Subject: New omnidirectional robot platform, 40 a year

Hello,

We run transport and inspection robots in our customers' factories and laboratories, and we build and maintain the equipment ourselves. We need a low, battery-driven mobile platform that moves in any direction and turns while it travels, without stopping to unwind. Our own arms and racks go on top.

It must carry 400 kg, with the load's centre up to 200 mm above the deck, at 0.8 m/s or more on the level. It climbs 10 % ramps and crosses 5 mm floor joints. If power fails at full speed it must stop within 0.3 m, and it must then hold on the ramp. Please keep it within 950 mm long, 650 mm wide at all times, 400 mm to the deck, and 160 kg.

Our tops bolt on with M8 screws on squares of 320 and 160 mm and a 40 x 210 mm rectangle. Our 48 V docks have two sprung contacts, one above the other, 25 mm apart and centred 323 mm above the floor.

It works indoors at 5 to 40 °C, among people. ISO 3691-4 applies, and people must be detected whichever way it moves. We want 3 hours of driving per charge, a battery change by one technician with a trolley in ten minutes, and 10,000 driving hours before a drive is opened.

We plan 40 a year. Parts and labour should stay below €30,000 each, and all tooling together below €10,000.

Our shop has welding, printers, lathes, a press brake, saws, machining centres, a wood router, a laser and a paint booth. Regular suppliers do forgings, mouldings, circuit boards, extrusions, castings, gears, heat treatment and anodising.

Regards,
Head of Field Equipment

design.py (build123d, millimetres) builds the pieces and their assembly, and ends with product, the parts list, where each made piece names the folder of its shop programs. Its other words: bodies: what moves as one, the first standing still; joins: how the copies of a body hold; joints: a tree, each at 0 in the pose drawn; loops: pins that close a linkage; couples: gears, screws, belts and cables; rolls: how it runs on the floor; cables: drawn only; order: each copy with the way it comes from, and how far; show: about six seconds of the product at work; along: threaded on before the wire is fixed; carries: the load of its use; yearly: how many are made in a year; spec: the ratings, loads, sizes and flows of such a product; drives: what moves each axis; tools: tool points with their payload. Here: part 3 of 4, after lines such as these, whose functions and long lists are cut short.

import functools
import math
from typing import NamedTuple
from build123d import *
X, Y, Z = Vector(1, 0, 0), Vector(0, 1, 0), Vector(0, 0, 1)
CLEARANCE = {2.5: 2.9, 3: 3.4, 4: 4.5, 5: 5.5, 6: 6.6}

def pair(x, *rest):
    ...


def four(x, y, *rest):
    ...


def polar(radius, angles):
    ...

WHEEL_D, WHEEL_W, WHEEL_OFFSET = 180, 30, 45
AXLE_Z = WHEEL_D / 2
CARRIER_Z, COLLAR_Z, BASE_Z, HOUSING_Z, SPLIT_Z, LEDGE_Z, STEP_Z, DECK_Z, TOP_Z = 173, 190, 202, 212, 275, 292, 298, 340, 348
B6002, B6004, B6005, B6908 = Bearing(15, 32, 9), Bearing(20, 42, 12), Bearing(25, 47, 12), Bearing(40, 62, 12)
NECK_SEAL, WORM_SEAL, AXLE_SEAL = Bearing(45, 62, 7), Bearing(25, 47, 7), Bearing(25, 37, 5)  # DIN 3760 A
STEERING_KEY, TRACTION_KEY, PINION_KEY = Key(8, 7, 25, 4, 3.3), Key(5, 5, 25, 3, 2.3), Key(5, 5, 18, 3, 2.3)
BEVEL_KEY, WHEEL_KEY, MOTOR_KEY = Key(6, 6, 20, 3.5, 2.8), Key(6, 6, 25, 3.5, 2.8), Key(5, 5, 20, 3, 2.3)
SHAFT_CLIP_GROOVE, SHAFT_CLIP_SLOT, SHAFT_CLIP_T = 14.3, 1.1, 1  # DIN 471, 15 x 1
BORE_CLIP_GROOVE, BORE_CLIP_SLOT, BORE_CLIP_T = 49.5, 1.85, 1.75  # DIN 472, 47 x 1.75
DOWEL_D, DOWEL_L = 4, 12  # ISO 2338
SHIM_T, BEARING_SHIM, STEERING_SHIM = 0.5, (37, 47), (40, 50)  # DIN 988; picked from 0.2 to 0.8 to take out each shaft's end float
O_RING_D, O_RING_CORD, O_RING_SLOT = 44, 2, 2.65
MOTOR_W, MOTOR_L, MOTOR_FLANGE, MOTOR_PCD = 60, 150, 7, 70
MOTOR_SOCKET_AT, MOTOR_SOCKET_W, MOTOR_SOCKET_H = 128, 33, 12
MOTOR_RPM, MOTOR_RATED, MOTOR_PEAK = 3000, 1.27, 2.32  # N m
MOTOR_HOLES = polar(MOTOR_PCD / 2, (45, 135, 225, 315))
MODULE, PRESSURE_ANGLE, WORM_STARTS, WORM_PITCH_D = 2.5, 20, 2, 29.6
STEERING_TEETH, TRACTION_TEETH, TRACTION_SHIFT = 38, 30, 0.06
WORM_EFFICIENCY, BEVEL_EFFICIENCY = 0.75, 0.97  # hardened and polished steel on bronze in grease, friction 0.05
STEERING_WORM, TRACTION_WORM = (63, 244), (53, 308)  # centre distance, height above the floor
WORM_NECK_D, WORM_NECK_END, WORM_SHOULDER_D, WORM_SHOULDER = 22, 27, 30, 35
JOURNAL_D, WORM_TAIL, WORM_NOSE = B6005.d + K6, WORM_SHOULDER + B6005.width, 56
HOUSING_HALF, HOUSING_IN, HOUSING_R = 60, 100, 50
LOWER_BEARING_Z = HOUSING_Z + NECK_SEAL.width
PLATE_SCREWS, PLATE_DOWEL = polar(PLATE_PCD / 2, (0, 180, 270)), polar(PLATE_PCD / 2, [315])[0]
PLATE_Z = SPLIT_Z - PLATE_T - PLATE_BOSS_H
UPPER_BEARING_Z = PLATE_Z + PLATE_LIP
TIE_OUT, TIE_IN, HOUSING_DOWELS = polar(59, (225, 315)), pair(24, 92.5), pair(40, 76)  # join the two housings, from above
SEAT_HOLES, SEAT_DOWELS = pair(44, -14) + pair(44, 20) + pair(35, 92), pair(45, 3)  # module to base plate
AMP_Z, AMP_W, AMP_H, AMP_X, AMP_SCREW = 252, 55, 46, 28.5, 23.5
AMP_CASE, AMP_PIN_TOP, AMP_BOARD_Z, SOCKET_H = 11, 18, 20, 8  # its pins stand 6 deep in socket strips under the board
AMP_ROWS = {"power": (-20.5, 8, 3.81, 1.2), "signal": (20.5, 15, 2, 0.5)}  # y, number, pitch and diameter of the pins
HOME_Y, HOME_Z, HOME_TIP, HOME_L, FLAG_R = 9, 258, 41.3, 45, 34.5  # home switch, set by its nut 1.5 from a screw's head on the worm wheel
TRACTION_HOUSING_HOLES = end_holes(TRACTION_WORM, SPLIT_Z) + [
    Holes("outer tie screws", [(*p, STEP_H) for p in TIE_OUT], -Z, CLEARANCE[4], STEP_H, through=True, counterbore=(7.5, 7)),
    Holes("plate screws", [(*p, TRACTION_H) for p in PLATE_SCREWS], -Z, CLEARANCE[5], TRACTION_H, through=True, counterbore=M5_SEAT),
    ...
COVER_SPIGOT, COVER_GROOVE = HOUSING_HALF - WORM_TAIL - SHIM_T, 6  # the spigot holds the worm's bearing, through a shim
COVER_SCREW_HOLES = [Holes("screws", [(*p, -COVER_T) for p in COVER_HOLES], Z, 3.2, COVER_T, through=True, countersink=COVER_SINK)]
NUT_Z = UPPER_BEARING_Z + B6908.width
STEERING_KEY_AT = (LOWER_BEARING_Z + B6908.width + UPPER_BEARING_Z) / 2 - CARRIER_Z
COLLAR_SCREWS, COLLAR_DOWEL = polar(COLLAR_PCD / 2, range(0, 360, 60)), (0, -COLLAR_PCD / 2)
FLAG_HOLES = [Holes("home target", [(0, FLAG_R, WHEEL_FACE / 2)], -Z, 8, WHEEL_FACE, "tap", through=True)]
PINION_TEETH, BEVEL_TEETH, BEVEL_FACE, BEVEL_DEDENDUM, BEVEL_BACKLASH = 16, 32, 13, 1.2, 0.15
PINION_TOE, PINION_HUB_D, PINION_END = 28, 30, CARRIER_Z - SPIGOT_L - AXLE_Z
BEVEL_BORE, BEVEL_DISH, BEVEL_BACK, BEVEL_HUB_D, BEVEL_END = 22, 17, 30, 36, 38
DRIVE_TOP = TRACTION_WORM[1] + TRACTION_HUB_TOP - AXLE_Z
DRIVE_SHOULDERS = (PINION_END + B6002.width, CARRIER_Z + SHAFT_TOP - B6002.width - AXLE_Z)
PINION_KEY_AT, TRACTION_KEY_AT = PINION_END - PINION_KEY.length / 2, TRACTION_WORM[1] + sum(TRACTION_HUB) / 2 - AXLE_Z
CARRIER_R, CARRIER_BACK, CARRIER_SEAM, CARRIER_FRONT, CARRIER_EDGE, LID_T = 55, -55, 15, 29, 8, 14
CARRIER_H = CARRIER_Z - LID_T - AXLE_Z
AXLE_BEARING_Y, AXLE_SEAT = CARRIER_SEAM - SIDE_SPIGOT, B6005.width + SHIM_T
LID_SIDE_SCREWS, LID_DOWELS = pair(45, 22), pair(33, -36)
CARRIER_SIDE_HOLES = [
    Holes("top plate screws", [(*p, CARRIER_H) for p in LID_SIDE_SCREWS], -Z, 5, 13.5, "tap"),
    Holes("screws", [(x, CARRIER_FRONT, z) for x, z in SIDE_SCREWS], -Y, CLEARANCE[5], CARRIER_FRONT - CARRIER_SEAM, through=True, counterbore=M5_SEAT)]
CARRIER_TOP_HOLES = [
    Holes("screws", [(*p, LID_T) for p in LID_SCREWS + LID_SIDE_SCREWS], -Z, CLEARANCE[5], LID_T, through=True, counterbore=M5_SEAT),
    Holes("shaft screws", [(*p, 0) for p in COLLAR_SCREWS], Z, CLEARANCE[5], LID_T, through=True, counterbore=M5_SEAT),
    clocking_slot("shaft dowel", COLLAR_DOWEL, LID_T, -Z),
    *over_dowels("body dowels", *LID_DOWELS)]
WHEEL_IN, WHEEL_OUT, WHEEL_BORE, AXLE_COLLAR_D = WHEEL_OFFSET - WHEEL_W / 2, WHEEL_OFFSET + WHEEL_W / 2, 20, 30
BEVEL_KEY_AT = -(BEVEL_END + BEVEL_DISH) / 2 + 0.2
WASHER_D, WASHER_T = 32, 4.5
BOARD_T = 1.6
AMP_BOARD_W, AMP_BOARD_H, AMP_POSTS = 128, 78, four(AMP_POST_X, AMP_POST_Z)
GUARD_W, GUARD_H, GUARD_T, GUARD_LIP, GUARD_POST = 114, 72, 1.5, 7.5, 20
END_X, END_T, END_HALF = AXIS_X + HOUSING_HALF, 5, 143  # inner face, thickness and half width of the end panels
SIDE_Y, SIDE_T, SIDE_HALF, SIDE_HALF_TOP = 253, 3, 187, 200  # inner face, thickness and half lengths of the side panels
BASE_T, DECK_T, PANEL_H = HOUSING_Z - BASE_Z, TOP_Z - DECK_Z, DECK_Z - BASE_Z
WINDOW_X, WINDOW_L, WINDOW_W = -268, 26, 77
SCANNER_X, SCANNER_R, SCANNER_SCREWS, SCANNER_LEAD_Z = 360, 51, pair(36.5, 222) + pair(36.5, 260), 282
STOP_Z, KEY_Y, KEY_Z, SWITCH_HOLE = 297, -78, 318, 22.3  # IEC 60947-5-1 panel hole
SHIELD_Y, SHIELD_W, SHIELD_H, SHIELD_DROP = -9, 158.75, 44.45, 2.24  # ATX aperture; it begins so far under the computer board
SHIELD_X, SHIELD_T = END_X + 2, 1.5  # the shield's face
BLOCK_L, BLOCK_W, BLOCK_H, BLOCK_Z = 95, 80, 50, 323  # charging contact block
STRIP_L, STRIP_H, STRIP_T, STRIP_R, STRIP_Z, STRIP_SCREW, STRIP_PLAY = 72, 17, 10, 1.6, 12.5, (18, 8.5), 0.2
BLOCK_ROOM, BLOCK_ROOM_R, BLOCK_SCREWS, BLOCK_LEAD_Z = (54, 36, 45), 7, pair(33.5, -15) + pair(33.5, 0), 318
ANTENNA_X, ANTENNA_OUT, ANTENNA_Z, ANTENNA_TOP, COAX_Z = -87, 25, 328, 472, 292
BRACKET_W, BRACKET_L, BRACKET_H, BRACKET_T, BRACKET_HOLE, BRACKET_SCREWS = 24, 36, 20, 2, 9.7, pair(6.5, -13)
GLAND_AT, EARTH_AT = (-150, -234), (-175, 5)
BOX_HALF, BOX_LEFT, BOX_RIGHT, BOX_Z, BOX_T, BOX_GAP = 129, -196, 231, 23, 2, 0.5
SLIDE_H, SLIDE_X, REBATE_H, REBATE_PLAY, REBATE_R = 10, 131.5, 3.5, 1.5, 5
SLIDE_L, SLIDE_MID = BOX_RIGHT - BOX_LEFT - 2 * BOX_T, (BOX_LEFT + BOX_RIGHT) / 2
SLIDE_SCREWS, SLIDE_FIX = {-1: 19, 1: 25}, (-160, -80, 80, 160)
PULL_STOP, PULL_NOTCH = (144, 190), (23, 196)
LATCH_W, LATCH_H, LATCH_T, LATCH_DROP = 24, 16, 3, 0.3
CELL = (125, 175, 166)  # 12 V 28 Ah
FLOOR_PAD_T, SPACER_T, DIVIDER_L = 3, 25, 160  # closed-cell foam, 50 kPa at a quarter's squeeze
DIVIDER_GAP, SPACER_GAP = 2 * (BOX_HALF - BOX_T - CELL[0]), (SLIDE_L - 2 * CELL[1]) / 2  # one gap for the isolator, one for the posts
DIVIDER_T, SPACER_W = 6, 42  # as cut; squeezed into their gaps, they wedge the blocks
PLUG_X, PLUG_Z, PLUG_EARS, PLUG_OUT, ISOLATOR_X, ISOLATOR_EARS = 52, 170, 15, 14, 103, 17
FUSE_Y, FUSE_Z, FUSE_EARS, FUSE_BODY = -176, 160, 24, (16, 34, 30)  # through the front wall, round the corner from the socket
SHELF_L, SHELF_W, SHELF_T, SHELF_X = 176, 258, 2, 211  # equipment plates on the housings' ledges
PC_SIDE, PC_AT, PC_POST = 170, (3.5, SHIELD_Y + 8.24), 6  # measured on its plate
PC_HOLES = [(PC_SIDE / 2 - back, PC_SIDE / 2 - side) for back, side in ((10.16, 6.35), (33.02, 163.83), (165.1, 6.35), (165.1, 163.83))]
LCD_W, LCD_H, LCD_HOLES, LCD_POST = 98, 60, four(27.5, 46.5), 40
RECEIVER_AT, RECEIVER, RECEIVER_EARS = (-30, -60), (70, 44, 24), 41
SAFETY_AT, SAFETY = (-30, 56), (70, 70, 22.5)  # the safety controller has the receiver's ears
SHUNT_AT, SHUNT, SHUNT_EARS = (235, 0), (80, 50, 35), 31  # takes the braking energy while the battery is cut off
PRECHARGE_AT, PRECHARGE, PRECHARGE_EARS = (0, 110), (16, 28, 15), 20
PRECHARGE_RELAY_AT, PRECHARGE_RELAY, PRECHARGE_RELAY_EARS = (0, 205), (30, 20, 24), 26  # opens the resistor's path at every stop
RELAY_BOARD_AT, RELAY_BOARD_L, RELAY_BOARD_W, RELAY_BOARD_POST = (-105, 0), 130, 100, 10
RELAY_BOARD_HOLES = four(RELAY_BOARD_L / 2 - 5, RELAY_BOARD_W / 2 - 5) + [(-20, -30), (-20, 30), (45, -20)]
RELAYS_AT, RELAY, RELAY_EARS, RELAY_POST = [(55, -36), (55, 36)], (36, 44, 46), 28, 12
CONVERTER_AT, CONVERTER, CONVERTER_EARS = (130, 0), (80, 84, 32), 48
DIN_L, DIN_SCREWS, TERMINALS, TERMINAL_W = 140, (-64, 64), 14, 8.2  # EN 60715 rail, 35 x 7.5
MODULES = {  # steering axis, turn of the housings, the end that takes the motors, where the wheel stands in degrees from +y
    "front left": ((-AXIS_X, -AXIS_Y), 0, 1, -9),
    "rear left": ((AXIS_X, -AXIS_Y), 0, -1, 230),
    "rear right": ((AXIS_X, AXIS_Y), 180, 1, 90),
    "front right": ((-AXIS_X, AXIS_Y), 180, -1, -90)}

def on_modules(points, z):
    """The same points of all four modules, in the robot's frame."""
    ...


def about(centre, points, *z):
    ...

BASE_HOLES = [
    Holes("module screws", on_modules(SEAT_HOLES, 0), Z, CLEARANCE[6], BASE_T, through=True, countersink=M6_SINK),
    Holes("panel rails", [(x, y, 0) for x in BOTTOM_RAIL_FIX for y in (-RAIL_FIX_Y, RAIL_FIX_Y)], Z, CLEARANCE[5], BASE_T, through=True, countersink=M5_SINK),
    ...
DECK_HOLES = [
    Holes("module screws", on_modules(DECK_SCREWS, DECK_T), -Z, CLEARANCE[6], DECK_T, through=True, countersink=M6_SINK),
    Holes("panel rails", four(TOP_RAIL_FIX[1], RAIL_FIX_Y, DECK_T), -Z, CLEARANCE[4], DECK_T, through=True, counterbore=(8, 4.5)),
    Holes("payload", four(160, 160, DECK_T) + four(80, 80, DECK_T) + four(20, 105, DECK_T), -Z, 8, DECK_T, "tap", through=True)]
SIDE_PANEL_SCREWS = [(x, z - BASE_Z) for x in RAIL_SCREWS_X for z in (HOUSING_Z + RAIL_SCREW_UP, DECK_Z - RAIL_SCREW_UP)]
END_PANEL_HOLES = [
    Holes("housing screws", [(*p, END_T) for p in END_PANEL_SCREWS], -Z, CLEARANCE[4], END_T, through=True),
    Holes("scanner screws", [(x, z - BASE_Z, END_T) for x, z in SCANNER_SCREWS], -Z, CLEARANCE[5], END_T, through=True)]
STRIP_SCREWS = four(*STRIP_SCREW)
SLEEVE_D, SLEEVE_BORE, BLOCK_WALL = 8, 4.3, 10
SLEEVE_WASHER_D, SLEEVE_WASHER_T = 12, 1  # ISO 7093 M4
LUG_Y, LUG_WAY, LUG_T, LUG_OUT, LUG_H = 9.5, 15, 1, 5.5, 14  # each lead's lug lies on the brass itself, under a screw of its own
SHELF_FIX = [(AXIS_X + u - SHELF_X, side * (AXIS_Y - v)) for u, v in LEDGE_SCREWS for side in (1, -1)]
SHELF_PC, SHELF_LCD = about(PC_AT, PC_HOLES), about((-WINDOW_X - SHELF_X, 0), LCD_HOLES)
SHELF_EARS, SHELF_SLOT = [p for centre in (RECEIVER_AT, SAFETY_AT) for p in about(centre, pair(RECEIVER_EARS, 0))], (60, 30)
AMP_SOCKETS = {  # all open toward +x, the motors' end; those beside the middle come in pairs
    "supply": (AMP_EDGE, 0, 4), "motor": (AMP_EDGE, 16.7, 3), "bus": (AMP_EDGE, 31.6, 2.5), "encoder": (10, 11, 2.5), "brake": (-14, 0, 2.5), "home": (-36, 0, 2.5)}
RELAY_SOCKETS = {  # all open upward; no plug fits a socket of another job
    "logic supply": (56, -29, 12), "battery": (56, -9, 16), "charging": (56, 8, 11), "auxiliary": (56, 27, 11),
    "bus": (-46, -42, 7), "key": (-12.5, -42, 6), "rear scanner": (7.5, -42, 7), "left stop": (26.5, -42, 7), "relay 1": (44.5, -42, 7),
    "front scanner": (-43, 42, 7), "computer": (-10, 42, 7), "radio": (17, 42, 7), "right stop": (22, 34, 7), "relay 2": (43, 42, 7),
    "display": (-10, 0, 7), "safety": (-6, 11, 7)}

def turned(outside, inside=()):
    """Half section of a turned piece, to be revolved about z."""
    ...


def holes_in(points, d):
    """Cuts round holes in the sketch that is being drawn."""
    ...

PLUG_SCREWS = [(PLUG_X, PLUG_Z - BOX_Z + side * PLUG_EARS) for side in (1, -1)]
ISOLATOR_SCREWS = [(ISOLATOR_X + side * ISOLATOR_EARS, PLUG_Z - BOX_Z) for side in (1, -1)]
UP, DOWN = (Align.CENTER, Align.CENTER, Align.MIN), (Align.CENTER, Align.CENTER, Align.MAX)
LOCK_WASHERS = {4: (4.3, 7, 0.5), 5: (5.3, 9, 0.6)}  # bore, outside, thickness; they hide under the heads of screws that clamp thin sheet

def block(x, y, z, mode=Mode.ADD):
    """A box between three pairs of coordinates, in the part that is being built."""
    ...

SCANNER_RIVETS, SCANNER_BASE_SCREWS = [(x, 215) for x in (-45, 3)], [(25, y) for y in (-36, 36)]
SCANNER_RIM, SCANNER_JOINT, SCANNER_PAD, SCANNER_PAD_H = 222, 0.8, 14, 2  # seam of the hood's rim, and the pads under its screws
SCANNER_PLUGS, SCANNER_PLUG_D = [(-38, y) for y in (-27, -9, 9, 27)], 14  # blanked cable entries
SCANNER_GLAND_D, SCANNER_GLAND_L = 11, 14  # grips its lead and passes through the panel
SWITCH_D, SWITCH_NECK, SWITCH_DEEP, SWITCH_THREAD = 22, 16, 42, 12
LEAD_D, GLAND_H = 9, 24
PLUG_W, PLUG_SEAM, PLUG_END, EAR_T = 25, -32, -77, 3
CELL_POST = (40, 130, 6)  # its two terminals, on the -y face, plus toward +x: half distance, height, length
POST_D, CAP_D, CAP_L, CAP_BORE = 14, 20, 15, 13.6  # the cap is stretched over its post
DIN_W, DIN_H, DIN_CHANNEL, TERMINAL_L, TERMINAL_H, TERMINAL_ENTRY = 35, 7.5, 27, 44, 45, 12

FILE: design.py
def make_converter():
    with BuildPart() as converter:
        with BuildSketch():
            Rectangle(CONVERTER[0], 2 * CONVERTER_EARS + 11)
            holes_in(four(30, CONVERTER_EARS), CLEARANCE[4])
        extrude(amount=2)
        Box(*CONVERTER, align=UP)
        with Locations((10, 0, CONVERTER[2])):
            with GridLocations(0, 9, 1, 9):
                Box(CONVERTER[0] - 20, 5, 8, align=DOWN, mode=Mode.SUBTRACT)
    return converter.part


def eared_case(size, ears, d, turn=0):
    """A case on two ears for screws of size d; they lie along x, or along y if turned by 90."""
    with BuildPart() as case:
        with BuildSketch():
            SlotOverall(2 * ears + 2 * d + 3, 12, rotation=turn)
            holes_in(polar(ears, (turn, turn + 180)), CLEARANCE[d])
        extrude(amount=2)
        with BuildSketch():
            RectangleRounded(*size[:2], 3)
        extrude(amount=size[2])
    return case.part


def make_receiver():
    return eared_case(RECEIVER, RECEIVER_EARS, 3)


def make_safety_controller():
    return eared_case(SAFETY, RECEIVER_EARS, 3)


def make_shunt_regulator():
    return eared_case(SHUNT, SHUNT_EARS, 4, 90)


def make_precharge_resistor():
    return eared_case(PRECHARGE, PRECHARGE_EARS, 4, 90)

def make_precharge_relay():
    return eared_case(PRECHARGE_RELAY, PRECHARGE_RELAY_EARS, 4)


# The computer: z = 0 is its board's underside, and the sockets look toward +x.
PC_FACE, PC_SHIELD_Y = SHIELD_X - SHELF_X - PC_AT[0], SHIELD_Y - PC_AT[1]
SHIELD_PLAY = 0.2  # the shield is fixed to the sockets, and stands free in the aperture
PC_PORTS = (  # across, up, width, height: keyboard and mouse, four D-subs, network, USB, sound
    [(-68, z, 10, 10) for z in (10, 26)] + [(y, z, 19, 9) for y in (-42, -8) for z in (9, 27)]
    + [(y, z, 13, h) for y in (24, 45) for z, h in ((6, 5), (14, 5), (27, 11))] + [(68, z, 6, 6) for z in (7, 18, 29)])


def make_computer_board():
    with BuildPart() as computer:
        with BuildSketch():
            Rectangle(PC_SIDE, PC_SIDE)
            holes_in(PC_HOLES, CLEARANCE[3])
        extrude(amount=BOARD_T)
        block((-68, -61), (-60, 60), (BOARD_T, 22))  # memory
        block((-PC_SIDE / 2, -72), (-45, 45), (BOARD_T, 14))  # supply, serial, CAN and network sockets
    return computer.part


def make_computer_cooler():
    with BuildPart() as cooler:
        block((-45, 35), (-40, 40), (BOARD_T, 30))
        with Locations((-5, 0, 30)):
            with GridLocations(0, 8, 1, 9):
                Box(80, 5.5, 22, align=DOWN, mode=Mode.SUBTRACT)
    return cooler.part


def make_computer_sockets():
    with BuildPart() as sockets:
        half = SHIELD_W / 2 - SHIELD_PLAY
        block((PC_FACE - SHIELD_T, PC_FACE), (PC_SHIELD_Y - half, PC_SHIELD_Y + half), (SHIELD_PLAY - SHIELD_DROP, SHIELD_H - SHIELD_DROP - SHIELD_PLAY))
        block((PC_FACE - 26, PC_FACE), (PC_SHIELD_Y - 75, PC_SHIELD_Y + 75), (BOARD_T, 35))
        with BuildSketch(Plane.YZ.offset(PC_FACE)):
            for y, z, w, h in PC_PORTS:
                with Locations((PC_SHIELD_Y + y, z)):
                    RectangleRounded(w, h, 0.49 * w if w == h else 1)
        extrude(amount=-8, mode=Mode.SUBTRACT)
    return sockets.part


def make_display_board():
    with BuildPart() as display:
        with BuildSketch():
            Rectangle(LCD_H, LCD_W)
            holes_in(LCD_HOLES, 3)
        extrude(amount=BOARD_T)
        block((22, 28), (-22, 22), (-9, 0))  # header
    return display.part


def make_display_glass():
    with BuildPart() as glass:
        block((-20, 20), (0.6 - LCD_W / 2, LCD_W / 2 - 0.6), (BOARD_T, BOARD_T + 8.5))
    return glass.part


# The antenna: z = 0 is the top of its bracket.
BNC_D, BNC_L = 9.5, 16


def make_whip():
    top = ANTENNA_TOP - ANTENNA_Z
    with BuildPart() as whip:
        revolve(turned([(BNC_D, -BNC_L), (BNC_D, 0), (14, 0), (13, 8), (6, 42), (3.5, 44), (3.5, top - 18), (6, top - 16), (6, top, 1.2)]), Axis.Z)
    return whip.part


def make_bnc_elbow():
    low = COAX_Z - ANTENNA_Z
    with BuildPart() as elbow:
        revolve(turned([(10, low - 5), (10, -21), (14.5, -21, 0.5), (14.5, -8, 0.5)], [(BNC_D, -BNC_L), (BNC_D, -8)]), Axis.Z)
        with Locations(Plane((0, 0, low), z_dir=-Y)):
            Cylinder(4, ANTENNA_OUT - 4, align=UP)
    return elbow.part


# ================================================================ where each copy stands, and in which order it goes in
PLACES, BODIES, JOINS, JOINTS, LOOPS, COUPLES, DRIVES, WHEELS = {}, {"frame": []}, [], [], [], [], [], []


def xyz(v):
    return [round(c, 6) for c in Vector(v)]


def turn_of(frame, way):
    """A direction given in frame, as the robot sees it."""
    return (frame * Location(Vector(way))).position - frame.position


def at(origin, z=Z, x=None):
    return Location(Plane(origin, x_dir=x, z_dir=z))


class Copy(NamedTuple):
    name: str
    place: Location


def copy(piece, place, body="frame"):
    PLACES.setdefault(piece, []).append(place)
    name = f"{piece}-{len(PLACES[piece])}"
    BODIES.setdefault(body, []).append(name)
    return Copy(name, place)


def join(a, b, how):
    JOINS.append([a.name, b.name, how])


class Bench:
    """A group that is built aside. Directions are given in its frame."""

    def __init__(self, name, frame=Location()):
        self.name, self.frame, self.steps = name, frame, []

    def put(self, copies, *moves):
        """moves: the straight moves that take the copies from their place out into the open."""
        step = {"put": [c.name for c in copies]}
        ways = [turn_of(self.frame, move) for move in moves]
        if len(ways) == 1:
            step |= {"from": xyz(ways[0].normalized()), "travel": round(ways[0].length)}
        elif ways:
            step["path"] = [xyz(way) for way in ways]
        self.steps.append(step)

    def fit(self, piece, place, *moves, body="frame"):
        one = copy(piece, self.frame * place, body)
        self.put([one], *moves)
        return one

    def fit_all(self, piece, places, *moves, body="frame"):
        many = [copy(piece, self.frame * place, body) for place in places]
        self.put(many, *moves)
        return many

    def fit_unit(self, pieces, place, *moves):
        """The parts of one bought unit."""
        parts = [copy(piece, self.frame * place) for piece in pieces]
        self.put(parts, *moves)
        return parts

    def screw(self, piece, place, holes, body="frame", travel=60):
        """Screws through holes, a pattern of the piece that stands at place."""
        sunk = holes.into * (holes.counterbore[1] if holes.counterbore else 0)
        return self.fit_all(piece, [place * at(Vector(p) + sunk, -holes.into) for p in holes.at], turn_of(place, -holes.into) * travel, body=body)

    def locked(self, d, length, seats, move):
        """Button screws whose grip is too short to keep them tight, each on a lock washer."""
        self.fit_all(f"Lock washer M{d}", seats, move)
        self.fit_all(f"Button screw M{d}x{length}", [seat * Pos(0, 0, LOCK_WASHERS[d][2]) for seat in seats], move)

    def bearing(self, size, place, move, shaft, seat):
        """shaft and seat: the copy that grips each ring (None where the ring slides, between shoulders), and its body."""
        rings = [copy(f"Bearing {size} {side} ring", self.frame * place, body) for side, (_, body) in (("inner", shaft), ("outer", seat))]
        self.put(rings, move)
        for one, (carrier, _) in zip(rings, (shaft, seat)):
            if carrier:
                join(one, carrier, "press")

    def key(self, key, shaft, place, shaft_d, along, body, *moves):
        """A key on the +x side of the shaft that stands at place."""
        one = self.fit(f"Key {key.width}x{key.height}x{key.length}", place * at((shaft_d / 2 - key.in_shaft, 0, along), X, Z),
                       turn_of(place, X) * (12 if moves else 60), *moves, body=body)
        join(one, shaft, "press")  # keys, dowels and seals have their grip in their tolerances, and are drawn to size

    def take(self, group, *moves):
        self.steps.append({"group": group.name, "steps": group.steps})
        self.put([Copy("@" + group.name, None)], *moves)


def named(patterns, name):
    return next(h for h in patterns if h.name == name)


def hinge(name, on, moves, frame, axis=Z, **more):
    JOINTS.append({"name": name, "type": "hinge", "on": on, "moves": moves, "at": xyz(frame.position), "axis": xyz(turn_of(frame, axis)), **more})


def geared(ratio, efficiency):
    """What a motor gives at its joint."""
    return {"rated": round(MOTOR_RATED * ratio * efficiency, 1), "peak": round(MOTOR_PEAK * ratio * efficiency, 1), "speed": round(6 * MOTOR_RPM / ratio)}


# Gear rooms are packed with grease for life. The flat seams of housings and carrier and the home switch's thread take anaerobic sealant,
# and every screw of a module and of the battery rails takes medium thread locker. None of these is a piece or a join
def build_module(module):
    """One drive module. Returns its bench, its frame, and a function that fits its wheel on another bench."""
    (x, y), turn, hand, heading = MODULES[module]
    frame, steer = Location((x, y, 0), (0, 0, turn)), heading - turn
    carrier, wheel, column, crown = (f"{module} {part}" for part in ("carrier", "wheel", "drive shaft", "traction worm wheel"))
    bench = Bench(f"{module} module", frame)
    steered = Location((0, 0, AXLE_Z), (0, 0, steer))
    along_axle, aside = steered * at((0, 0, 0), Y, Z), turn_of(steered, Y)
    lid, collar = steered * Pos(0, 0, CARRIER_H), steered * Pos(0, 0, CARRIER_Z - AXLE_Z)

    # carrier: the bevel wheel lies opposite the tyre, so that the wheel rolls round the steering axis
    body = bench.fit("Carrier body", steered, body=carrier)
    side_group, axle_group = Bench(f"{module} side plate", frame), Bench(f"{module} axle", frame)
    side = side_group.fit("Carrier side", steered, body=carrier)
    join(side_group.fit("Axle seal", along_axle * at((0, 0, CARRIER_FRONT), -Z), aside * 30, body=carrier), side, "press")
    axle = axle_group.fit("Axle", along_axle, body=wheel)
    axle_group.key(BEVEL_KEY, axle, along_axle, BEVEL_BORE, BEVEL_KEY_AT, wheel)
    bevel = axle_group.fit("Bevel wheel", along_axle * at((0, 0, 0), -Z, X), -aside * 60, body=wheel)
    axle_group.bearing(6004, along_axle * Pos(0, 0, -BEVEL_END - B6004.width), -aside * 40, (axle, wheel), (None, carrier))
    axle_group.bearing(6005, along_axle * Pos(0, 0, AXLE_BEARING_Y), aside * 70, (axle, wheel), (None, carrier))
    bench.take(axle_group, aside * 100)
    bench.fit("Bearing shim", along_axle * Pos(0, 0, AXLE_BEARING_Y + B6005.width), aside * 60, body=carrier)
    bench.take(side_group, aside * 80)
    bench.screw("Cap screw M5x20", steered, named(CARRIER_SIDE_HOLES, "screws"), carrier)
    for pin in bench.fit_all("Dowel", [lid * Pos(*p, -DOWEL_L / 2) for p in LID_DOWELS], Z * 30, body=carrier):
        join(pin, body, "press")

    # steering shaft, with the drive shaft inside it
    stem = Bench(f"{module} shafts", frame)
    shaft = stem.fit("Steering shaft", collar, body=carrier)
    join(stem.fit("Dowel", collar * Pos(*COLLAR_DOWEL, -DOWEL_L / 2), -Z * 30, body=carrier), shaft, "press")
    stem.fit("Carrier top", lid, -Z * 60, body=carrier)
    stem.screw("Cap screw M5x16", lid, named(CARRIER_TOP_HOLES, "shaft screws"), carrier)
    spun = steered * Rot(0, 0, 180 / PINION_TEETH)  # a space of the pinion meets the bevel wheel's top tooth
    drive = stem.fit("Drive shaft", spun, -Z * 240, body=column)
    stem.bearing(6002, spun * Pos(0, 0, PINION_END), -Z * 70, (drive, column), (None, carrier))
    stem.bearing(6002, spun * Pos(0, 0, DRIVE_SHOULDERS[1]), Z * 70, (drive, column), (None, carrier))
    stem.key(PINION_KEY, drive, spun, B6002.d, PINION_KEY_AT, column)
    pinion = stem.fit("Bevel pinion", spun, -Z * 60, body=column)
    join(stem.fit("Shaft circlip", spun * Pos(0, 0, PINION_TOE - SHAFT_CLIP_T), -Z * 20, body=column), drive, "snap")
    bench.take(stem, Z * 80)
    bench.screw("Cap screw M5x20", lid, named(CARRIER_TOP_HOLES, "screws"), carrier, 180)

    # housings and worm wheels
    lower_at, upper_at = Pos(0, 0, HOUSING_Z), Pos(0, 0, SPLIT_Z)
    case, cartridge = Bench(f"{module} steering housing", frame), Bench(f"{module} bearing plate", frame)
    lower = case.fit("Steering housing A" if hand > 0 else "Steering housing B", lower_at)
    case.bearing(6908, Pos(0, 0, LOWER_BEARING_Z), -Z * 50, (None, carrier), (lower, "frame"))  # a light J7 fit; the weight holds it on its shoulder
    join(case.fit("Neck seal", lower_at, -Z * 30), lower, "press")
    for pin in case.fit_all("Dowel", [Pos(*p, SPLIT_Z - DOWEL_L / 2) for p in HOUSING_DOWELS], Z * 30):
        join(pin, lower, "press")
    bench.take(case, Z * 140)
    bench.key(STEERING_KEY, shaft, collar, B6908.d, STEERING_KEY_AT, carrier, Z * 120)
    steering_at = steered * Pos(0, 0, STEERING_WORM[1] - AXLE_Z)
    steering_wheel = bench.fit("Steering worm wheel", steering_at, Z * 120, body=carrier)
    bench.screw("Cap screw M8x12", steering_at, FLAG_HOLES[0], carrier, 100)
    bench.fit("Steering shim", Pos(0, 0, UPPER_BEARING_Z - SHIM_T), Z * 90, body=carrier)
    plate = cartridge.fit("Bearing plate", Pos(0, 0, PLATE_Z))
    join(cartridge.fit("Dowel", Pos(*PLATE_DOWEL, SPLIT_Z - DOWEL_L / 2), Z * 30), plate, "press")
    cartridge.bearing(6908, Pos(0, 0, UPPER_BEARING_Z), Z * 40, (None, carrier), (plate, "frame"))
    bench.take(cartridge, Z * 90)
    bench.fit("Lock nut", steered * Pos(0, 0, NUT_Z - AXLE_Z), Z * 70, body=carrier)
    bench.key(TRACTION_KEY, drive, spun, B6002.d, TRACTION_KEY_AT, column, Z * 60)
    traction_wheel = bench.fit("Traction worm wheel", spun * Pos(0, 0, TRACTION_WORM[1] - AXLE_Z), Z * 60, body=crown)
    join(bench.fit("Shaft circlip", spun * Pos(0, 0, DRIVE_TOP), Z * 20, body=column), drive, "snap")
    upper = bench.fit("Traction housing", upper_at, Z * 80)
    for screw, holes in (("M5x20", "inner tie screws"), ("M4x25", "outer tie screws"), ("M5x70", "plate screws")):
        bench.screw(f"Cap screw {screw}", upper_at, named(TRACTION_HOUSING_HOLES, holes), travel=90)

    # Worms and motors. A worm goes in beside its wheel and then moves across into mesh. Two sleeves squeeze both inner rings onto its shoulders,
    # while the outer rings slide in the tunnel; the cover then pushes the set against the circlip, on which the seal also stops.
    out = X * hand
    stages = (("steering", STEERING_WORM, STEERING_TEETH, steer, lower, steering_wheel),
              ("traction", TRACTION_WORM, TRACTION_TEETH, steer + 180 / PINION_TEETH, upper, traction_wheel))
    motors, worms = {}, {}
    for stage, (distance, height), teeth, angle, housing, worm_wheel_copy in stages:
        rotor_body, line = f"{module} {stage} worm", at((0, distance, height), out, Z * -hand)
        phase = -hand * (90 - angle) * teeth / WORM_STARTS
        worm_at = at((0, distance, height), out, -Y) * Rot(0, 0, phase)
        worm = worms[stage] = bench.fit("Worm", worm_at, Y * 5.8, -out * 130, body=rotor_body)
        bench.bearing(6005, line * Pos(0, 0, WORM_SHOULDER), out * 50, (worm, rotor_body), (None, "frame"))
        bench.bearing(6005, line * Pos(0, 0, -WORM_TAIL), -out * 50, (worm, rotor_body), (None, "frame"))
        join(bench.fit("Bore circlip", line * Pos(0, 0, WORM_TAIL), out * 30), housing, "snap")
        join(bench.fit("Worm seal", line * at((0, 0, WORM_TAIL + BORE_CLIP_T + WORM_SEAL.width), -Z), out * 30), housing, "press")
        bench.fit("Bearing shim", line * Pos(0, 0, -WORM_TAIL - SHIM_T), -out * 30)
        cap, cap_at = Bench(f"{module} {stage} cover", frame), line * Pos(0, 0, -HOUSING_HALF)
        cap.fit("Worm cover", cap_at)
        cap.fit("O-ring", cap_at * Pos(0, 0, COVER_GROOVE + O_RING_SLOT / 2), out * 20)
        bench.take(cap, -out * 40)
        bench.screw("Cover screw", cap_at, COVER_SCREW_HOLES[0])
        flange = at((hand * HOUSING_HALF, distance, height), -out, Z * hand)
        motor = "Brake motor" if stage == "traction" else "Motor"
        motors[stage] = [copy(f"{motor} stator", frame * flange), copy(f"{motor} rotor", frame * worm_at * at((0, 0, HOUSING_HALF), -Z, X), rotor_body)]
        bench.put(motors[stage], out * 60)
        bench.fit_all("Cap screw M4x16", [flange * at((*p, -MOTOR_FLANGE), -Z) for p in MOTOR_HOLES], out * 180)

    # Home switch, amplifiers, their board and its guard. The leads of encoders, brake and home switch are plugged in before the guard goes on.
    bench.fit("Home switch", at((hand * HOME_TIP, HOME_Y, HOME_Z), out), out * 200)
    bench.fit("Thin nut M8x1", at((hand * HOUSING_HALF, HOME_Y, HOME_Z), out), out * 200)
    wall = at((0, HOUSING_IN, AMP_Z), Y, out)
    bench.fit_all("Amplifier", [wall * Rot(0, 0, turned_by) * Pos(AMP_X, 0) for turned_by in (0, 180)], Y * 40)
    bench.fit_all("Cap screw M3x10", [wall * Pos(*p) for u in (AMP_X - AMP_SCREW, AMP_X + AMP_SCREW) for p in pair(u, 0, 4)], Y * 40)
    bench.fit_all("Post M3x20", [wall * Pos(*p, 0) for p in AMP_POSTS], Y * 40)
    card, card_at = Bench(f"{module} amplifier board", frame), wall * Pos(0, 0, AMP_BOARD_Z)
    laminate = card.fit("Amplifier board", card_at)
    for row, (y, *_) in AMP_ROWS.items():
        for strip in card.fit_all(f"{row.title()} socket strip", [card_at * Rot(0, 0, turned_by) * Pos(AMP_X, y) for turned_by in (0, 180)], -Y * 20):
            join(strip, laminate, "solder")
    bench.take(card, Y * 40)
    bench.fit_all("Post M3x20", [card_at * Pos(*p, BOARD_T) for p in AMP_POSTS], Y * 40)
    guard = card_at * Pos(0, 0, BOARD_T + GUARD_POST)
    bench.fit("Amplifier guard", guard, Y * 40)
    bench.fit_all("Button screw M3x6", [guard * Pos(*p, GUARD_T) for p in AMP_POSTS], Y * 30)

    hinge(f"{module} steering", "frame", carrier, frame * Pos(0, 0, STEERING_WORM[1]))
    hinge(f"{module} traction", carrier, wheel, frame * along_axle, after={f"{module} steering": 0})
    # The traction worm wheel is keyed to the drive shaft, which turns with both axes. It stands on a hinge of its own, with the key as a loop
    hinge(column, carrier, column, frame * Pos(0, 0, sum(DRIVE_SHOULDERS) / 2 + AXLE_Z))
    hinge(crown, "frame", crown, frame * Pos(0, 0, TRACTION_WORM[1]))
    LOOPS.append({"between": [column, crown], "at": xyz((frame * spun * Pos(B6002.d / 2 + 1, 0, TRACTION_KEY_AT)).position), "axis": xyz(Z)})
    for stage, (distance, height), *_ in stages:
        hinge(f"{module} {stage} worm", "frame", f"{module} {stage} worm", frame * Pos(0, distance, height), X)
    COUPLES.extend([
        {"follows": f"{module} steering worm", "drive": f"{module} steering", "ratio": STEERING_TEETH / WORM_STARTS, "between": [worms["steering"].name, steering_wheel.name]},
        {"follows": column, "drive": f"{module} traction", "ratio": BEVEL_TEETH / PINION_TEETH, "between": [pinion.name, bevel.name]},
        {"follows": f"{module} traction worm", "drive": crown, "ratio": TRACTION_TEETH / WORM_STARTS, "between": [worms["traction"].name, traction_wheel.name]}])
    DRIVES.extend([
        {"joint": f"{module} steering", "by": [c.name for c in motors["steering"]], **geared(STEERING_TEETH / WORM_STARTS, WORM_EFFICIENCY)},
        {"joint": f"{module} traction", "by": [c.name for c in motors["traction"]], "with": f"{module} steering", "brake": True,
         **geared(TRACTION_TEETH / WORM_STARTS * BEVEL_TEETH / PINION_TEETH, WORM_EFFICIENCY * BEVEL_EFFICIENCY)}])

    def fit_wheel(line):
        hub_at, outward = frame * along_axle, turn_of(frame, aside)
        line.key(WHEEL_KEY, axle, hub_at, WHEEL_BORE, WHEEL_OFFSET, wheel, outward * 60)
        rim = Bench(f"{module} tyred wheel")
        centre = rim.fit("Wheel centre", hub_at * Pos(0, 0, WHEEL_OFFSET), body=wheel)
        tyre = rim.fit("Tyre", hub_at * Pos(0, 0, WHEEL_OFFSET), outward * 50, body=wheel)
        join(tyre, centre, "overmould")
        WHEELS.append([f"{module} traction", tyre.name])
        line.take(rim, outward * 45, -Z * 200)
        line.fit("Hub washer", hub_at * Pos(0, 0, WHEEL_OUT), outward * 20, -Z * 120, body=wheel)
        line.fit("Countersunk screw M6x20", hub_at * Pos(0, 0, WHEEL_OUT + WASHER_T), outward * 30, -Z * 120, body=wheel)

    return bench, frame, fit_wheel


def build_shelf(front):
    """An equipment plate, with the display, the radio receiver and the safety controller, or with the computer."""
    side = -1 if front else 1
    shelf = Bench("front shelf" if front else "rear shelf", Location((side * SHELF_X, 0, LEDGE_Z), (0, 0, 180 * front)))
    plate = shelf.fit("Equipment plate", Location())
    if front:
        shelf.fit_all("Display post", [Pos(*p, SHELF_T) for p in SHELF_LCD], Z * 30)
        shelf.fit_all("Cap screw M2.5x8", [at((*p, 0), -Z) for p in SHELF_LCD], -Z * 30)
        shelf.fit_unit(["Display board", "Display glass"], Pos(-WINDOW_X - SHELF_X, 0, SHELF_T + LCD_POST), Z * 30)
        shelf.fit_all("Cap screw M2.5x8", [Pos(*p, SHELF_T + LCD_POST + BOARD_T) for p in SHELF_LCD], Z * 30)
        shelf.fit("Radio receiver", Pos(*RECEIVER_AT, SHELF_T), Z * 60)
        shelf.fit("Safety controller", Pos(*SAFETY_AT, SHELF_T), Z * 60)
        shelf.fit_all("Button screw M3x8", [Pos(*p, SHELF_T + 2) for p in SHELF_EARS], Z * 60)
        shelf.fit_all("Nut M3", [at((*p, 0), -Z) for p in SHELF_EARS], -Z * 20)
    else:
        for post in shelf.fit_all("Clinch post", [Pos(*p, 0) for p in SHELF_PC], -Z * 20):
            join(post, plate, "press")
        shelf.fit_unit(["Computer board", "Computer cooler", "Computer sockets"], Pos(*PC_AT, SHELF_T + PC_POST), Z * 30)
        shelf.fit_all("Button screw M3x6", [Pos(*p, SHELF_T + PC_POST + BOARD_T) for p in SHELF_PC], Z * 50)
    return shelf


def fit_switch(panel, pieces, place, thickness):
    """A 22 mm switch: its front goes in from outside, its nut and contacts from behind."""
    front = panel.fit_unit(pieces[:2], place, Z * 40)
    panel.fit(pieces[2], place * at((0, 0, -thickness), -Z), -Z * 40)
    join(panel.fit(pieces[3], place, -Z * 30), front[0], "snap")


def build_side(side):
    panel = Bench("right side" if side > 0 else "left side", at((0, side * SIDE_Y, BASE_Z), Y * side, -X * side))
    sheet = panel.fit("Right panel" if side > 0 else "Left panel", Location())
    panel.fit("Top rail", at((0, PANEL_H, 0), -Y, -X), -Z * 30)
    panel.locked(5, 12, [Pos(*p, SIDE_T) for p in SIDE_PANEL_SCREWS[1::2]], Z * 30)
    fit_switch(panel, ["Stop collar", "Stop head", "Stop nut", "Stop contacts"], Pos(0, STOP_Z - BASE_Z, SIDE_T), SIDE_T)
    if side > 0:
        join(panel.fit("Antenna grommet", Pos(-ANTENNA_X, COAX_Z - BASE_Z, 0), Z * 30), sheet, "snap")
        bracket = Pos(-ANTENNA_X, ANTENNA_Z - BASE_Z, SIDE_T)
        panel.fit("Antenna bracket", bracket, Z * 50)
        panel.fit_all("Button screw M3x5", [bracket * Pos(*p, BRACKET_T) for p in BRACKET_SCREWS], Z * 60)
        foot = bracket * at((0, 0, ANTENNA_OUT), Y, -X)
        whip = panel.fit("Whip antenna", foot, Y * 40)
        panel.fit("Antenna nut", foot * at((0, 0, -BRACKET_T), -Z), -Y * 30, Z * 30)
        join(panel.fit("BNC elbow", foot, -Y * 20, Z * 40), whip, "snap")  # a bayonet
    return panel


def build_end(side):
    front = side < 0
    panel = Bench("front end" if front else "rear end", at((side * END_X, 0, BASE_Z), X * side, Y * side))
    sheet = panel.fit("Front panel" if front else "Rear panel", Location())
    scanner = at((0, -BASE_Z, SCANNER_X - END_X), Y, Z)
    parts = [copy(f"Scanner {part}", panel.frame * scanner) for part in ("housing", "base", "hood", "window")]
    parts += [copy("Scanner screw", panel.frame * scanner * at((x, way * (SCANNER_R + SCANNER_PAD_H), z), Y * way)) for x, z in SCANNER_RIVETS for way in (1, -1)]
    parts += [copy(f"Scanner {part}", panel.frame * scanner * Pos(*p, STEP_Z)) for part, spots in (("screw", SCANNER_BASE_SCREWS), ("plug", SCANNER_PLUGS)) for p in spots]
    panel.put(parts, Z * 40)
    panel.fit_all("Cap screw M5x12", [at((x, z - BASE_Z, 0), -Z) for x, z in SCANNER_SCREWS], -Z * 30)
    if front:
        fit_switch(panel, ["Key bezel", "Key barrel", "Key nut", "Key contacts"], Pos(-KEY_Y, KEY_Z - BASE_Z, END_T), END_T)
        join(panel.fit("Charging grommet", Pos(0, BLOCK_LEAD_Z - BASE_Z, 0), Z * 30), sheet, "snap")
        contacts = Bench("charging contacts", panel.frame * Pos(0, BLOCK_Z - BASE_Z, END_T))
        contacts.fit("Contact block", Location())
        contacts.fit_all("Contact strip", [Location((0, way * STRIP_Z, BLOCK_L - STRIP_T), (0, 0, 90 - 90 * way)) for way in (1, -1)], Z * 30)
        sleeves = [at((*p, BLOCK_L - STRIP_T), -Z) for p in STRIP_SCREWS]
        for piece, back in (("Clamp sleeve", 0), ("Large washer M4", BLOCK_WALL), ("Cap screw M4x16", BLOCK_WALL + SLEEVE_WASHER_T)):
            contacts.fit_all(piece, [sleeve * Pos(0, 0, back) for sleeve in sleeves], -Z * 110)
        lugs = [at((0, way * LUG_Y, BLOCK_L - STRIP_T), -Z, X) for way in (1, -1)]
        contacts.fit_all("Ring lug", lugs, -Z * 110)
        contacts.fit_all("Cap screw M4x6", [lug * Pos(0, 0, LUG_T) for lug in lugs], -Z * 110)
        panel.take(contacts, Z * 130)
        panel.fit_all("Cap screw M4x16", [at((*p, 0), -Z) for p in about((0, BLOCK_Z - BASE_Z), BLOCK_SCREWS)], -Z * 60)
    return panel


CELL_Z = BOX_Z + BOX_T + FLOOR_PAD_T
CELL_ROWS = [BOX_LEFT + BOX_T + (k + 1) * SPACER_GAP + (k + 0.5) * CELL[1] for k in (0, 1)]
CELL_X = (CELL[0] + DIVIDER_GAP) / 2


def build_battery():
    pack, wall = Bench("battery"), at((0, BOX_LEFT, 0), -Y, X)
    box = pack.fit("Battery box", Pos(0, SLIDE_MID, BOX_Z))
    ears = [(u, v + BOX_Z) for u, v in PLUG_SCREWS + ISOLATOR_SCREWS]
    holder = at((-BOX_HALF, FUSE_Y, FUSE_Z), -X, -Y)
    nuts = pack.fit_all("Clinch nut", [wall * at((*p, -BOX_T), -Z) for p in ears], Y * 20, Z * 80)
    nuts += pack.fit_all("Clinch nut", [holder * at((0, y, -BOX_T), -Z) for y in (FUSE_EARS, -FUSE_EARS)], X * 20, Z * 80)
    for nut in nuts:
        join(nut, box, "press")
    floor = pack.fit("Floor pad", Pos(0, SLIDE_MID, BOX_Z + BOX_T), Z * 200)
    join(floor, box, "glue")
    spacers = pack.fit_all("Spacer pad", [Pos(0, y, CELL_Z) for y in (BOX_LEFT + BOX_T + SPACER_W / 2, sum(CELL_ROWS) / 2)], Z * 200)
    dividers = [pack.fit("Divider pad", at((-DIVIDER_T / 2, y, CELL_Z + SPACER_T / 2), X, Y), Z * 200) for y in CELL_ROWS]
    for foam in spacers + dividers:
        join(foam, floor, "glue")
    pack.fit("Battery socket", wall * Pos(PLUG_X, PLUG_Z, 0), -Y * 40)
    pack.fit_unit(["Isolator", "Isolator spindle"], wall * Pos(ISOLATOR_X, PLUG_Z, 0), -Y * 50)
    pack.fit_all("Button screw M3x8", [wall * Pos(*p, EAR_T) for p in ears], -Y * 50)
    pack.fit("Fuse holder", holder, -X * 50)
    pack.fit_all("Button screw M3x8", [holder * Pos(0, y, EAR_T) for y in (FUSE_EARS, -FUSE_EARS)], -X * 50)
    # All posts face the middle gap, away from the walls and the isolator. A block gets its leads and caps before it is lowered in;
    # the leads are then joined by touch-proof plugs.
    for row, y in enumerate(CELL_ROWS):
        for x in (-CELL_X, CELL_X):
            unit = Bench(f"battery block {'left' if row == 0 else 'right'} {'front' if x < 0 else 'rear'}", Location((x, y, CELL_Z), (0, 0, 180 - 180 * row)))
            cell = unit.fit("Battery block", Location())
            for cap in unit.fit_all("Terminal cap", [at(p, -Y) for p in pair(CELL_POST[0], -CELL[1] / 2, CELL_POST[1])], -Y * 20):
                join(cap, cell, "press")
            pack.take(unit, Z * 200)
            join(cell, floor, "rests")  # the squeezed foam also wedges it against the walls, with a grip of three times its weight
    return pack

def build_robot():
    line, base_at, floor = Bench("robot"), Pos(0, 0, BASE_Z), Pos(0, 0, HOUSING_Z)
    base = line.fit("Base plate", base_at)
    for pin in line.fit_all("Dowel", [Pos(*p) for p in on_modules(SEAT_DOWELS, HOUSING_Z - DOWEL_L / 2)], Z * 30):
        join(pin, base, "press")

    wheels = []
    for module in MODULES:
        bench, frame, fit_wheel = build_module(module)
        line.take(bench, Z * (DOWEL_L / 2 + 2), turn_of(frame, -Y) * 260)
        for p in SEAT_HOLES:
            line.fit("Countersunk screw M6x20", frame * at((*p, BASE_Z), -Z), -Z * 22, turn_of(frame, (math.copysign(70, p[0]), 0, 0)), -Z * 200)
        wheels.append(fit_wheel)
    for side, piece in ((-1, "Battery rail"), (1, "Wide battery rail")):
        line.fit(piece, Pos(side * SLIDE_X, SLIDE_MID, BASE_Z), -Z * 220)
    line.screw("Button screw M5x20", base_at * Pos(0, 0, -SLIDE_H), named(BASE_HOLES, "battery rails"), travel=200)
    line.fit_all("Bottom rail", [Location((0, side * SIDE_Y, HOUSING_Z), (0, 0, 90 + 90 * side)) for side in (1, -1)], Z * 140)
    line.screw("Countersunk screw M5x20", base_at, named(BASE_HOLES, "panel rails"), travel=200)
    line.locked(4, 10, [at((*EARTH_AT, BASE_Z), -Z)], -Z * 200)
    line.fit("Cable gland", at((*GLAND_AT, BASE_Z), -Z, X), -Z * 200)
    for fit_wheel in wheels:
        fit_wheel(line)

    posts = about(RELAY_BOARD_AT, RELAY_BOARD_HOLES)
    line.fit_all("Post M3x10", [floor * Pos(*p, 0) for p in posts], Z * 150)
    line.fit("Relay board", floor * Pos(*RELAY_BOARD_AT, RELAY_BOARD_POST), Z * 150)
    line.fit_all("Button screw M3x6", [floor * Pos(*p, RELAY_BOARD_POST + BOARD_T) for p in posts], Z * 150)
    rail = line.fit("DIN rail", floor, Z * 150)
    line.fit_all("Power relay", [floor * Pos(*p, 0) for p in RELAYS_AT], Z * 150)
    line.fit("Converter", floor * Pos(*CONVERTER_AT, 0), Z * 150)
    line.fit("Shunt regulator", floor * Pos(*SHUNT_AT, 0), Z * 150)
    line.fit("Precharge resistor", floor * Pos(*PRECHARGE_AT, 0), Z * 150)
    line.fit("Precharge relay", floor * Pos(*PRECHARGE_RELAY_AT, 0), Z * 150)
    for name, foot in (("DIN rail", 1), ("relays", 2), ("converter", 2), ("resistors", 2), ("precharge relay", 2)):
        line.locked(4, 10, [base_at * Pos(x, y, z + foot) for x, y, z in named(BASE_HOLES, name).at], Z * 150)
    join(line.fit("Terminal row", floor, Z * 150), rail, "snap")
    for front in (True, False):
        shelf = build_shelf(front)
        line.take(shelf, Z * 90)
        line.locked(4, 10, [shelf.frame * Pos(*p, SHELF_T) for p in SHELF_FIX], Z * 70)

    for side in (-1, 1):
        panel = build_side(side)
        line.take(panel, Y * side * 120)
        line.locked(5, 12, [panel.frame * Pos(*p, SIDE_T) for p in SIDE_PANEL_SCREWS[::2]], Y * side * 60)
        panel = build_end(side)
        line.take(panel, X * side * 120)
        line.screw("Button screw M4x12", panel.frame, END_PANEL_HOLES[0], travel=130)
    deck_at = Pos(0, 0, DECK_Z)
    line.fit("Deck", deck_at, Z * 150)
    line.screw("Countersunk screw M6x20", deck_at, named(DECK_HOLES, "module screws"))
    line.screw("Cap screw M4x12", deck_at, named(DECK_HOLES, "panel rails"))
    line.take(build_battery(), Y * 560)
    line.fit("Button screw M4x12", at((*PULL_STOP, BASE_Z - SLIDE_H), -Z), -Z * 180)
    latches = {side: Vector(side * (SLIDE_X + x), SLIDE_MID + (SLIDE_L + LATCH_T) / 2, BASE_Z - SLIDE_H / 2) for side, x in SLIDE_SCREWS.items()}
    line.fit_all("Battery latch", [at(p, -Y * side, X * side) for side, p in latches.items()], Y * 40)
    line.locked(4, 10, [at(p + Y * LATCH_T / 2, Y) for p in latches.values()], Y * 60)
    join(line.fit("Battery plug", at((PLUG_X, BOX_LEFT, PLUG_Z), -Y, X), -X * 20, -Y * 80), Copy("Battery socket-1", None), "snap")  # held by its lever
    return line.steps


ORDER = build_robot()


# A lead of several cores is drawn to one terminal, and without its plugs, lugs and ties
def cable(d, finish, *corners, bend=5):
    """A cable along straight runs, each corner rounded with bend diameters or with what the runs leave room for."""
    spots = [Vector(p) for p in corners]
    runs = [b - a for a, b in zip(spots, spots[1:])]
    ways = [run.normalized() for run in runs]
    turns = [0, *(math.tan(math.radians(a.get_angle(b)) / 2) for a, b in zip(ways, ways[1:])), 0]
    room = [run.length / (a + b + 1e-9) for run, a, b in zip(runs, turns, turns[1:])]
    through = [(spots[0], ways[0])]
    for k in range(1, len(runs)):
        back = min(bend * d, room[k - 1], room[k]) * turns[k]
        through += [(spots[k] - ways[k - 1] * back, ways[k - 1]), (spots[k] + ways[k] * back, ways[k])]
    through.append((spots[-1], ways[-1]))
    kept = [now for now, last in zip(through, [None, *through]) if last is None or (now[0] - last[0]).length > 0.5]
    return {"d": d, "finish": f"{finish} rubber", "through": [["frame", [round(c, 2) for c in p], [round(c, 3) for c in way]] for p, way in kept]}


def in_module(module, *points):
    """Points given from a module's steering axis: toward its motors' ends, inboard, and above the floor."""
    (x, y), *_ = MODULES[module]
    return [(x - u * math.copysign(1, x), y - v * math.copysign(1, y), z) for u, v, z in points]


AMP_FACE, OVER_SOCKETS = HOUSING_IN + AMP_BOARD_Z + BOARD_T, 11


def amp_socket(name, level=0):
    """level is 1 for the upper socket of a pair and -1 for the lower."""
    x, y, height = AMP_SOCKETS[name]
    return x, AMP_FACE + height, AMP_Z + level * y


def over_sockets(name, level, end, aside=0):
    """From a signal socket, over the sockets before it and under the guard's lip, out to x = end."""
    x, y, z = amp_socket(name, level)
    return [(x, y, z), (x + 4, y, z), (x + 18, AMP_FACE + OVER_SOCKETS, z + aside), (end, AMP_FACE + OVER_SOCKETS, z + aside)]


def relay_socket(name, up):
    """A socket of the relay board, and the point at height up above it."""
    x, y, height = RELAY_SOCKETS[name]
    return [(RELAY_BOARD_AT[0] + x, RELAY_BOARD_AT[1] + y, z) for z in (HOUSING_Z + RELAY_BOARD_POST + BOARD_T + height, up)]


def terminal(number, side, up):
    """An entry of the terminal row, counted from the left, and the point at height up above it."""
    return [(side * TERMINAL_ENTRY, (number - (TERMINALS + 1) / 2) * TERMINAL_W, z) for z in (HOUSING_Z + TERMINAL_H, up)]


def relay_post(number, side, up):
    x, y = RELAYS_AT[number - 1]
    return [(x, y + side * RELAY_POST, z) for z in (HOUSING_Z + RELAY[2] + 5, up)]


def module_cables(module):
    socket = HOUSING_HALF + MOTOR_SOCKET_AT - MOTOR_SOCKET_W / 2
    low, high = ((y + (MOTOR_W + MOTOR_SOCKET_H) / 2, z) for y, z in (STEERING_WORM, TRACTION_WORM))
    lower, upper, switch = amp_socket("motor", -1), amp_socket("motor", 1), HOME_TIP + HOME_L
    runs = [
        (6, "orange", lower, (92, *lower[1:]), (135, low[0], low[1] - 9), (socket, low[0], low[1] - 9)),
        (6, "orange", upper, (86, *upper[1:]), (126, 102, 283), (152, high[0], high[1] - 9), (socket, high[0], high[1] - 9)),
        (4, "green", *over_sockets("encoder", -1, 90), (145, low[0], low[1] + 2), (socket, low[0], low[1] + 2)),
        (4, "green", *over_sockets("encoder", 1, 90), (126, 114, 284), (150, high[0], high[1] + 2), (socket, high[0], high[1] + 2)),
        (3, "brown", *over_sockets("brake", 0, 96, 3.5), (132, 124, 286), (152, high[0], high[1] + 10), (socket, high[0], high[1] + 10)),
        (3, "black", *over_sockets("home", 0, 100, -3.5), (216, 112, 248), (216, HOME_Y, HOME_Z), (switch + 30, HOME_Y, HOME_Z), (switch, HOME_Y, HOME_Z))]
    (x, y), *_ = MODULES[module]
    supply = amp_socket("supply")
    feed = in_module(module, supply, (110, *supply[1:]), (200, 138, 288))
    return [cable(d, finish, *in_module(module, *corners)) for d, finish, *corners in runs] + [
        cable(7, "black", *feed, *terminal(MODULE_FUSES[module], math.copysign(1, x), 288)[::-1])]


def bus(module, level, *more):
    x, y, z = amp_socket("bus", level)
    return in_module(module, (x, y, z), (x + 15, y, z), *more)


def cell_cap(row, x, *heights, out=4):
    """Points in line with the cap of a battery block's post, out from the block and at heights above the cap's middle."""
    return [(x, CELL_ROWS[row] + (1 - 2 * row) * (CELL[1] / 2 + out), CELL_Z + CELL_POST[1] + up) for up in heights]


def cell_link(start, end, drop):
    """A lead from one cap to another, which hangs in the gap between the blocks."""
    return cable(4, "black", *cell_cap(*start, -CAP_D / 2, -drop), *cell_cap(*end, -drop, -CAP_D / 2))


MODULE_FUSES = {"front left": 3, "rear left": 4, "front right": 11, "rear right": 12}  # their terminals
INNER_POST, OUTER_POST = CELL_X - CELL_POST[0], CELL_X + CELL_POST[0]
OVER_CELLS = CELL[2] + 3 - CELL_POST[1]
FUSE_X, FUSE_TOP, FUSE_FOOT = FUSE_BODY[2] - BOX_HALF - 8, FUSE_Z + FUSE_BODY[1] / 2, FUSE_Z - FUSE_BODY[1] / 2
PLUG_Y, LEAD_SAG, SCANNER_LEAD = BOX_LEFT - PLUG_OUT, 127, END_X + END_T - SCANNER_GLAND_L
RECEIVER_X, RECEIVER_Y = -SHELF_X - RECEIVER_AT[0] + RECEIVER[0] / 2, -RECEIVER_AT[1]
SAFETY_X = -SHELF_X - SAFETY_AT[0] + SAFETY[0] / 2
STOP_BACK, KEY_BACK = SIDE_Y + SIDE_T - SWITCH_DEEP, SWITCH_DEEP - END_X - END_T
PC_BACK, LUG_END = SHELF_X + PC_AT[0] - PC_SIDE / 2, STRIP_T + LUG_H - END_X - END_T - BLOCK_L
CONVERTER_X, CONVERTER_TOP = CONVERTER_AT[0] - CONVERTER[0] / 2 + 10, HOUSING_Z + CONVERTER[2]
SHUNT_X, SHUNT_TOP = SHUNT_AT[0] - SHUNT[0] / 2 + 10, HOUSING_Z + SHUNT[2]
PRECHARGE_Y, PRECHARGE_TOP = PRECHARGE_AT[1] - 6, HOUSING_Z + PRECHARGE[2]
PRECHARGE_RELAY_Y, PRECHARGE_RELAY_TOP, COIL_LEAD_Z = PRECHARGE_RELAY_AT[1], HOUSING_Z + PRECHARGE_RELAY[2], HOUSING_Z + 8
STUD_X, STUD_Y, STUD_Z = RELAYS_AT[1][0], RELAYS_AT[1][1], HOUSING_Z + RELAY[2] + 2.5

BATTERY_CABLES = [
    *(cell_link((0, x), (1, x), 35) for x in (-INNER_POST, INNER_POST)), cell_link((1, -OUTER_POST), (1, OUTER_POST), 55),
    cable(4, "red", *cell_cap(0, -OUTER_POST, CAP_D / 2, OVER_CELLS, out=11), (FUSE_X, FUSE_Y, CELL_Z + CELL_POST[1] + OVER_CELLS), (FUSE_X, FUSE_Y, FUSE_TOP), bend=3.5),
    cable(4, "red", (FUSE_X, FUSE_Y, FUSE_FOOT), (FUSE_X, FUSE_Y, 120), (ISOLATOR_X, FUSE_Y, 120), (ISOLATOR_X, FUSE_Y, PLUG_Z - SWITCH_D / 2)),
    cable(4, "red", (ISOLATOR_X - SWITCH_D / 2, FUSE_Y, PLUG_Z), (PLUG_X + 3, FUSE_Y, PLUG_Z), (PLUG_X + 3, BOX_LEFT, PLUG_Z)),
    cable(4, "blue", *cell_cap(0, OUTER_POST, CAP_D / 2, OVER_CELLS, out=11), (PLUG_X - 3, -100, CELL_Z + CELL_POST[1] + OVER_CELLS),
          (PLUG_X - 3, FUSE_Y, CELL_Z + CELL_POST[1] + OVER_CELLS), (PLUG_X - 3, FUSE_Y, PLUG_Z), (PLUG_X - 3, BOX_LEFT, PLUG_Z), bend=3.5)]
POWER_CABLES = [
    cable(LEAD_D, "light grey", (PLUG_X + PLUG_END, PLUG_Y, PLUG_Z), (PLUG_X + PLUG_END - 10, PLUG_Y, PLUG_Z), (*GLAND_AT, LEAD_SAG), (*GLAND_AT, BASE_Z - 30),
          (*GLAND_AT, 226), (*GLAND_AT, 255), (-8, -220, 255), (-8, -145, 290), *terminal(1, -1, 290)[::-1]),
    cable(4, "red", *terminal(1, 1, 277), *relay_post(1, -1, 277)[::-1]),
    cable(4, "red", *relay_post(1, 1, 277), *relay_post(2, -1, 277)[::-1]),
    cable(4, "red", *relay_post(2, 1, 277), *terminal(TERMINALS, 1, 277)[::-1]),
    cable(2.5, "red", (4, PRECHARGE_Y, PRECHARGE_TOP), (4, PRECHARGE_Y, 268), (STUD_X, 68, STUD_Z), (STUD_X, STUD_Y + RELAY_POST + 4.5, STUD_Z)),
    cable(2.5, "red", (-4, PRECHARGE_Y, PRECHARGE_TOP), (-4, PRECHARGE_Y, 255), (-4, PRECHARGE_RELAY_Y, 255), (-4, PRECHARGE_RELAY_Y, PRECHARGE_RELAY_TOP)),
    cable(2.5, "red", (-10, PRECHARGE_RELAY_Y, PRECHARGE_RELAY_TOP), (-10, PRECHARGE_RELAY_Y, 268), (-10, PRECHARGE_Y, 268), (32, 62, 268),
          (32, STUD_Y - RELAY_POST, STUD_Z), (STUD_X - 4.5, STUD_Y - RELAY_POST, STUD_Z)),
    cable(4, "black", *terminal(9, 1, 270), (50, 0, 270), (SHUNT_X, 0, 268), (SHUNT_X, 0, SHUNT_TOP)),
    cable(5, "black", *terminal(6, 1, 286), (CONVERTER_X, -8, 286), (CONVERTER_X, -8, CONVERTER_TOP)),
    cable(5, "black", (CONVERTER_X, 8, CONVERTER_TOP), (CONVERTER_X, 8, 299), *relay_socket("logic supply", 299)[::-1]),
    cable(5, "black", *terminal(7, -1, 275), *relay_socket("battery", 275)[::-1]),
    *(cable(3, finish, (LUG_END, -LUG_OUT, BLOCK_Z + side * LUG_Y), (-345, -LUG_OUT, BLOCK_Z + side * LUG_Y),
            (-316, 2 * side, BLOCK_LEAD_Z), (-285, 2 * side, BLOCK_LEAD_Z), (-230, 20 + 2.5 * side, 303), (-90, 20 + 2.5 * side, 303),
            *((x, y + 2.5 * side, z) for x, y, z in relay_socket("charging", 305)[::-1])) for finish, side in (("red", 1), ("blue", -1))),
    cable(5, "grey", (*EARTH_AT, BASE_Z - 2), (*EARTH_AT, 95), (-170, -38, 26), (-170, -95, 3))]  # antistatic lead
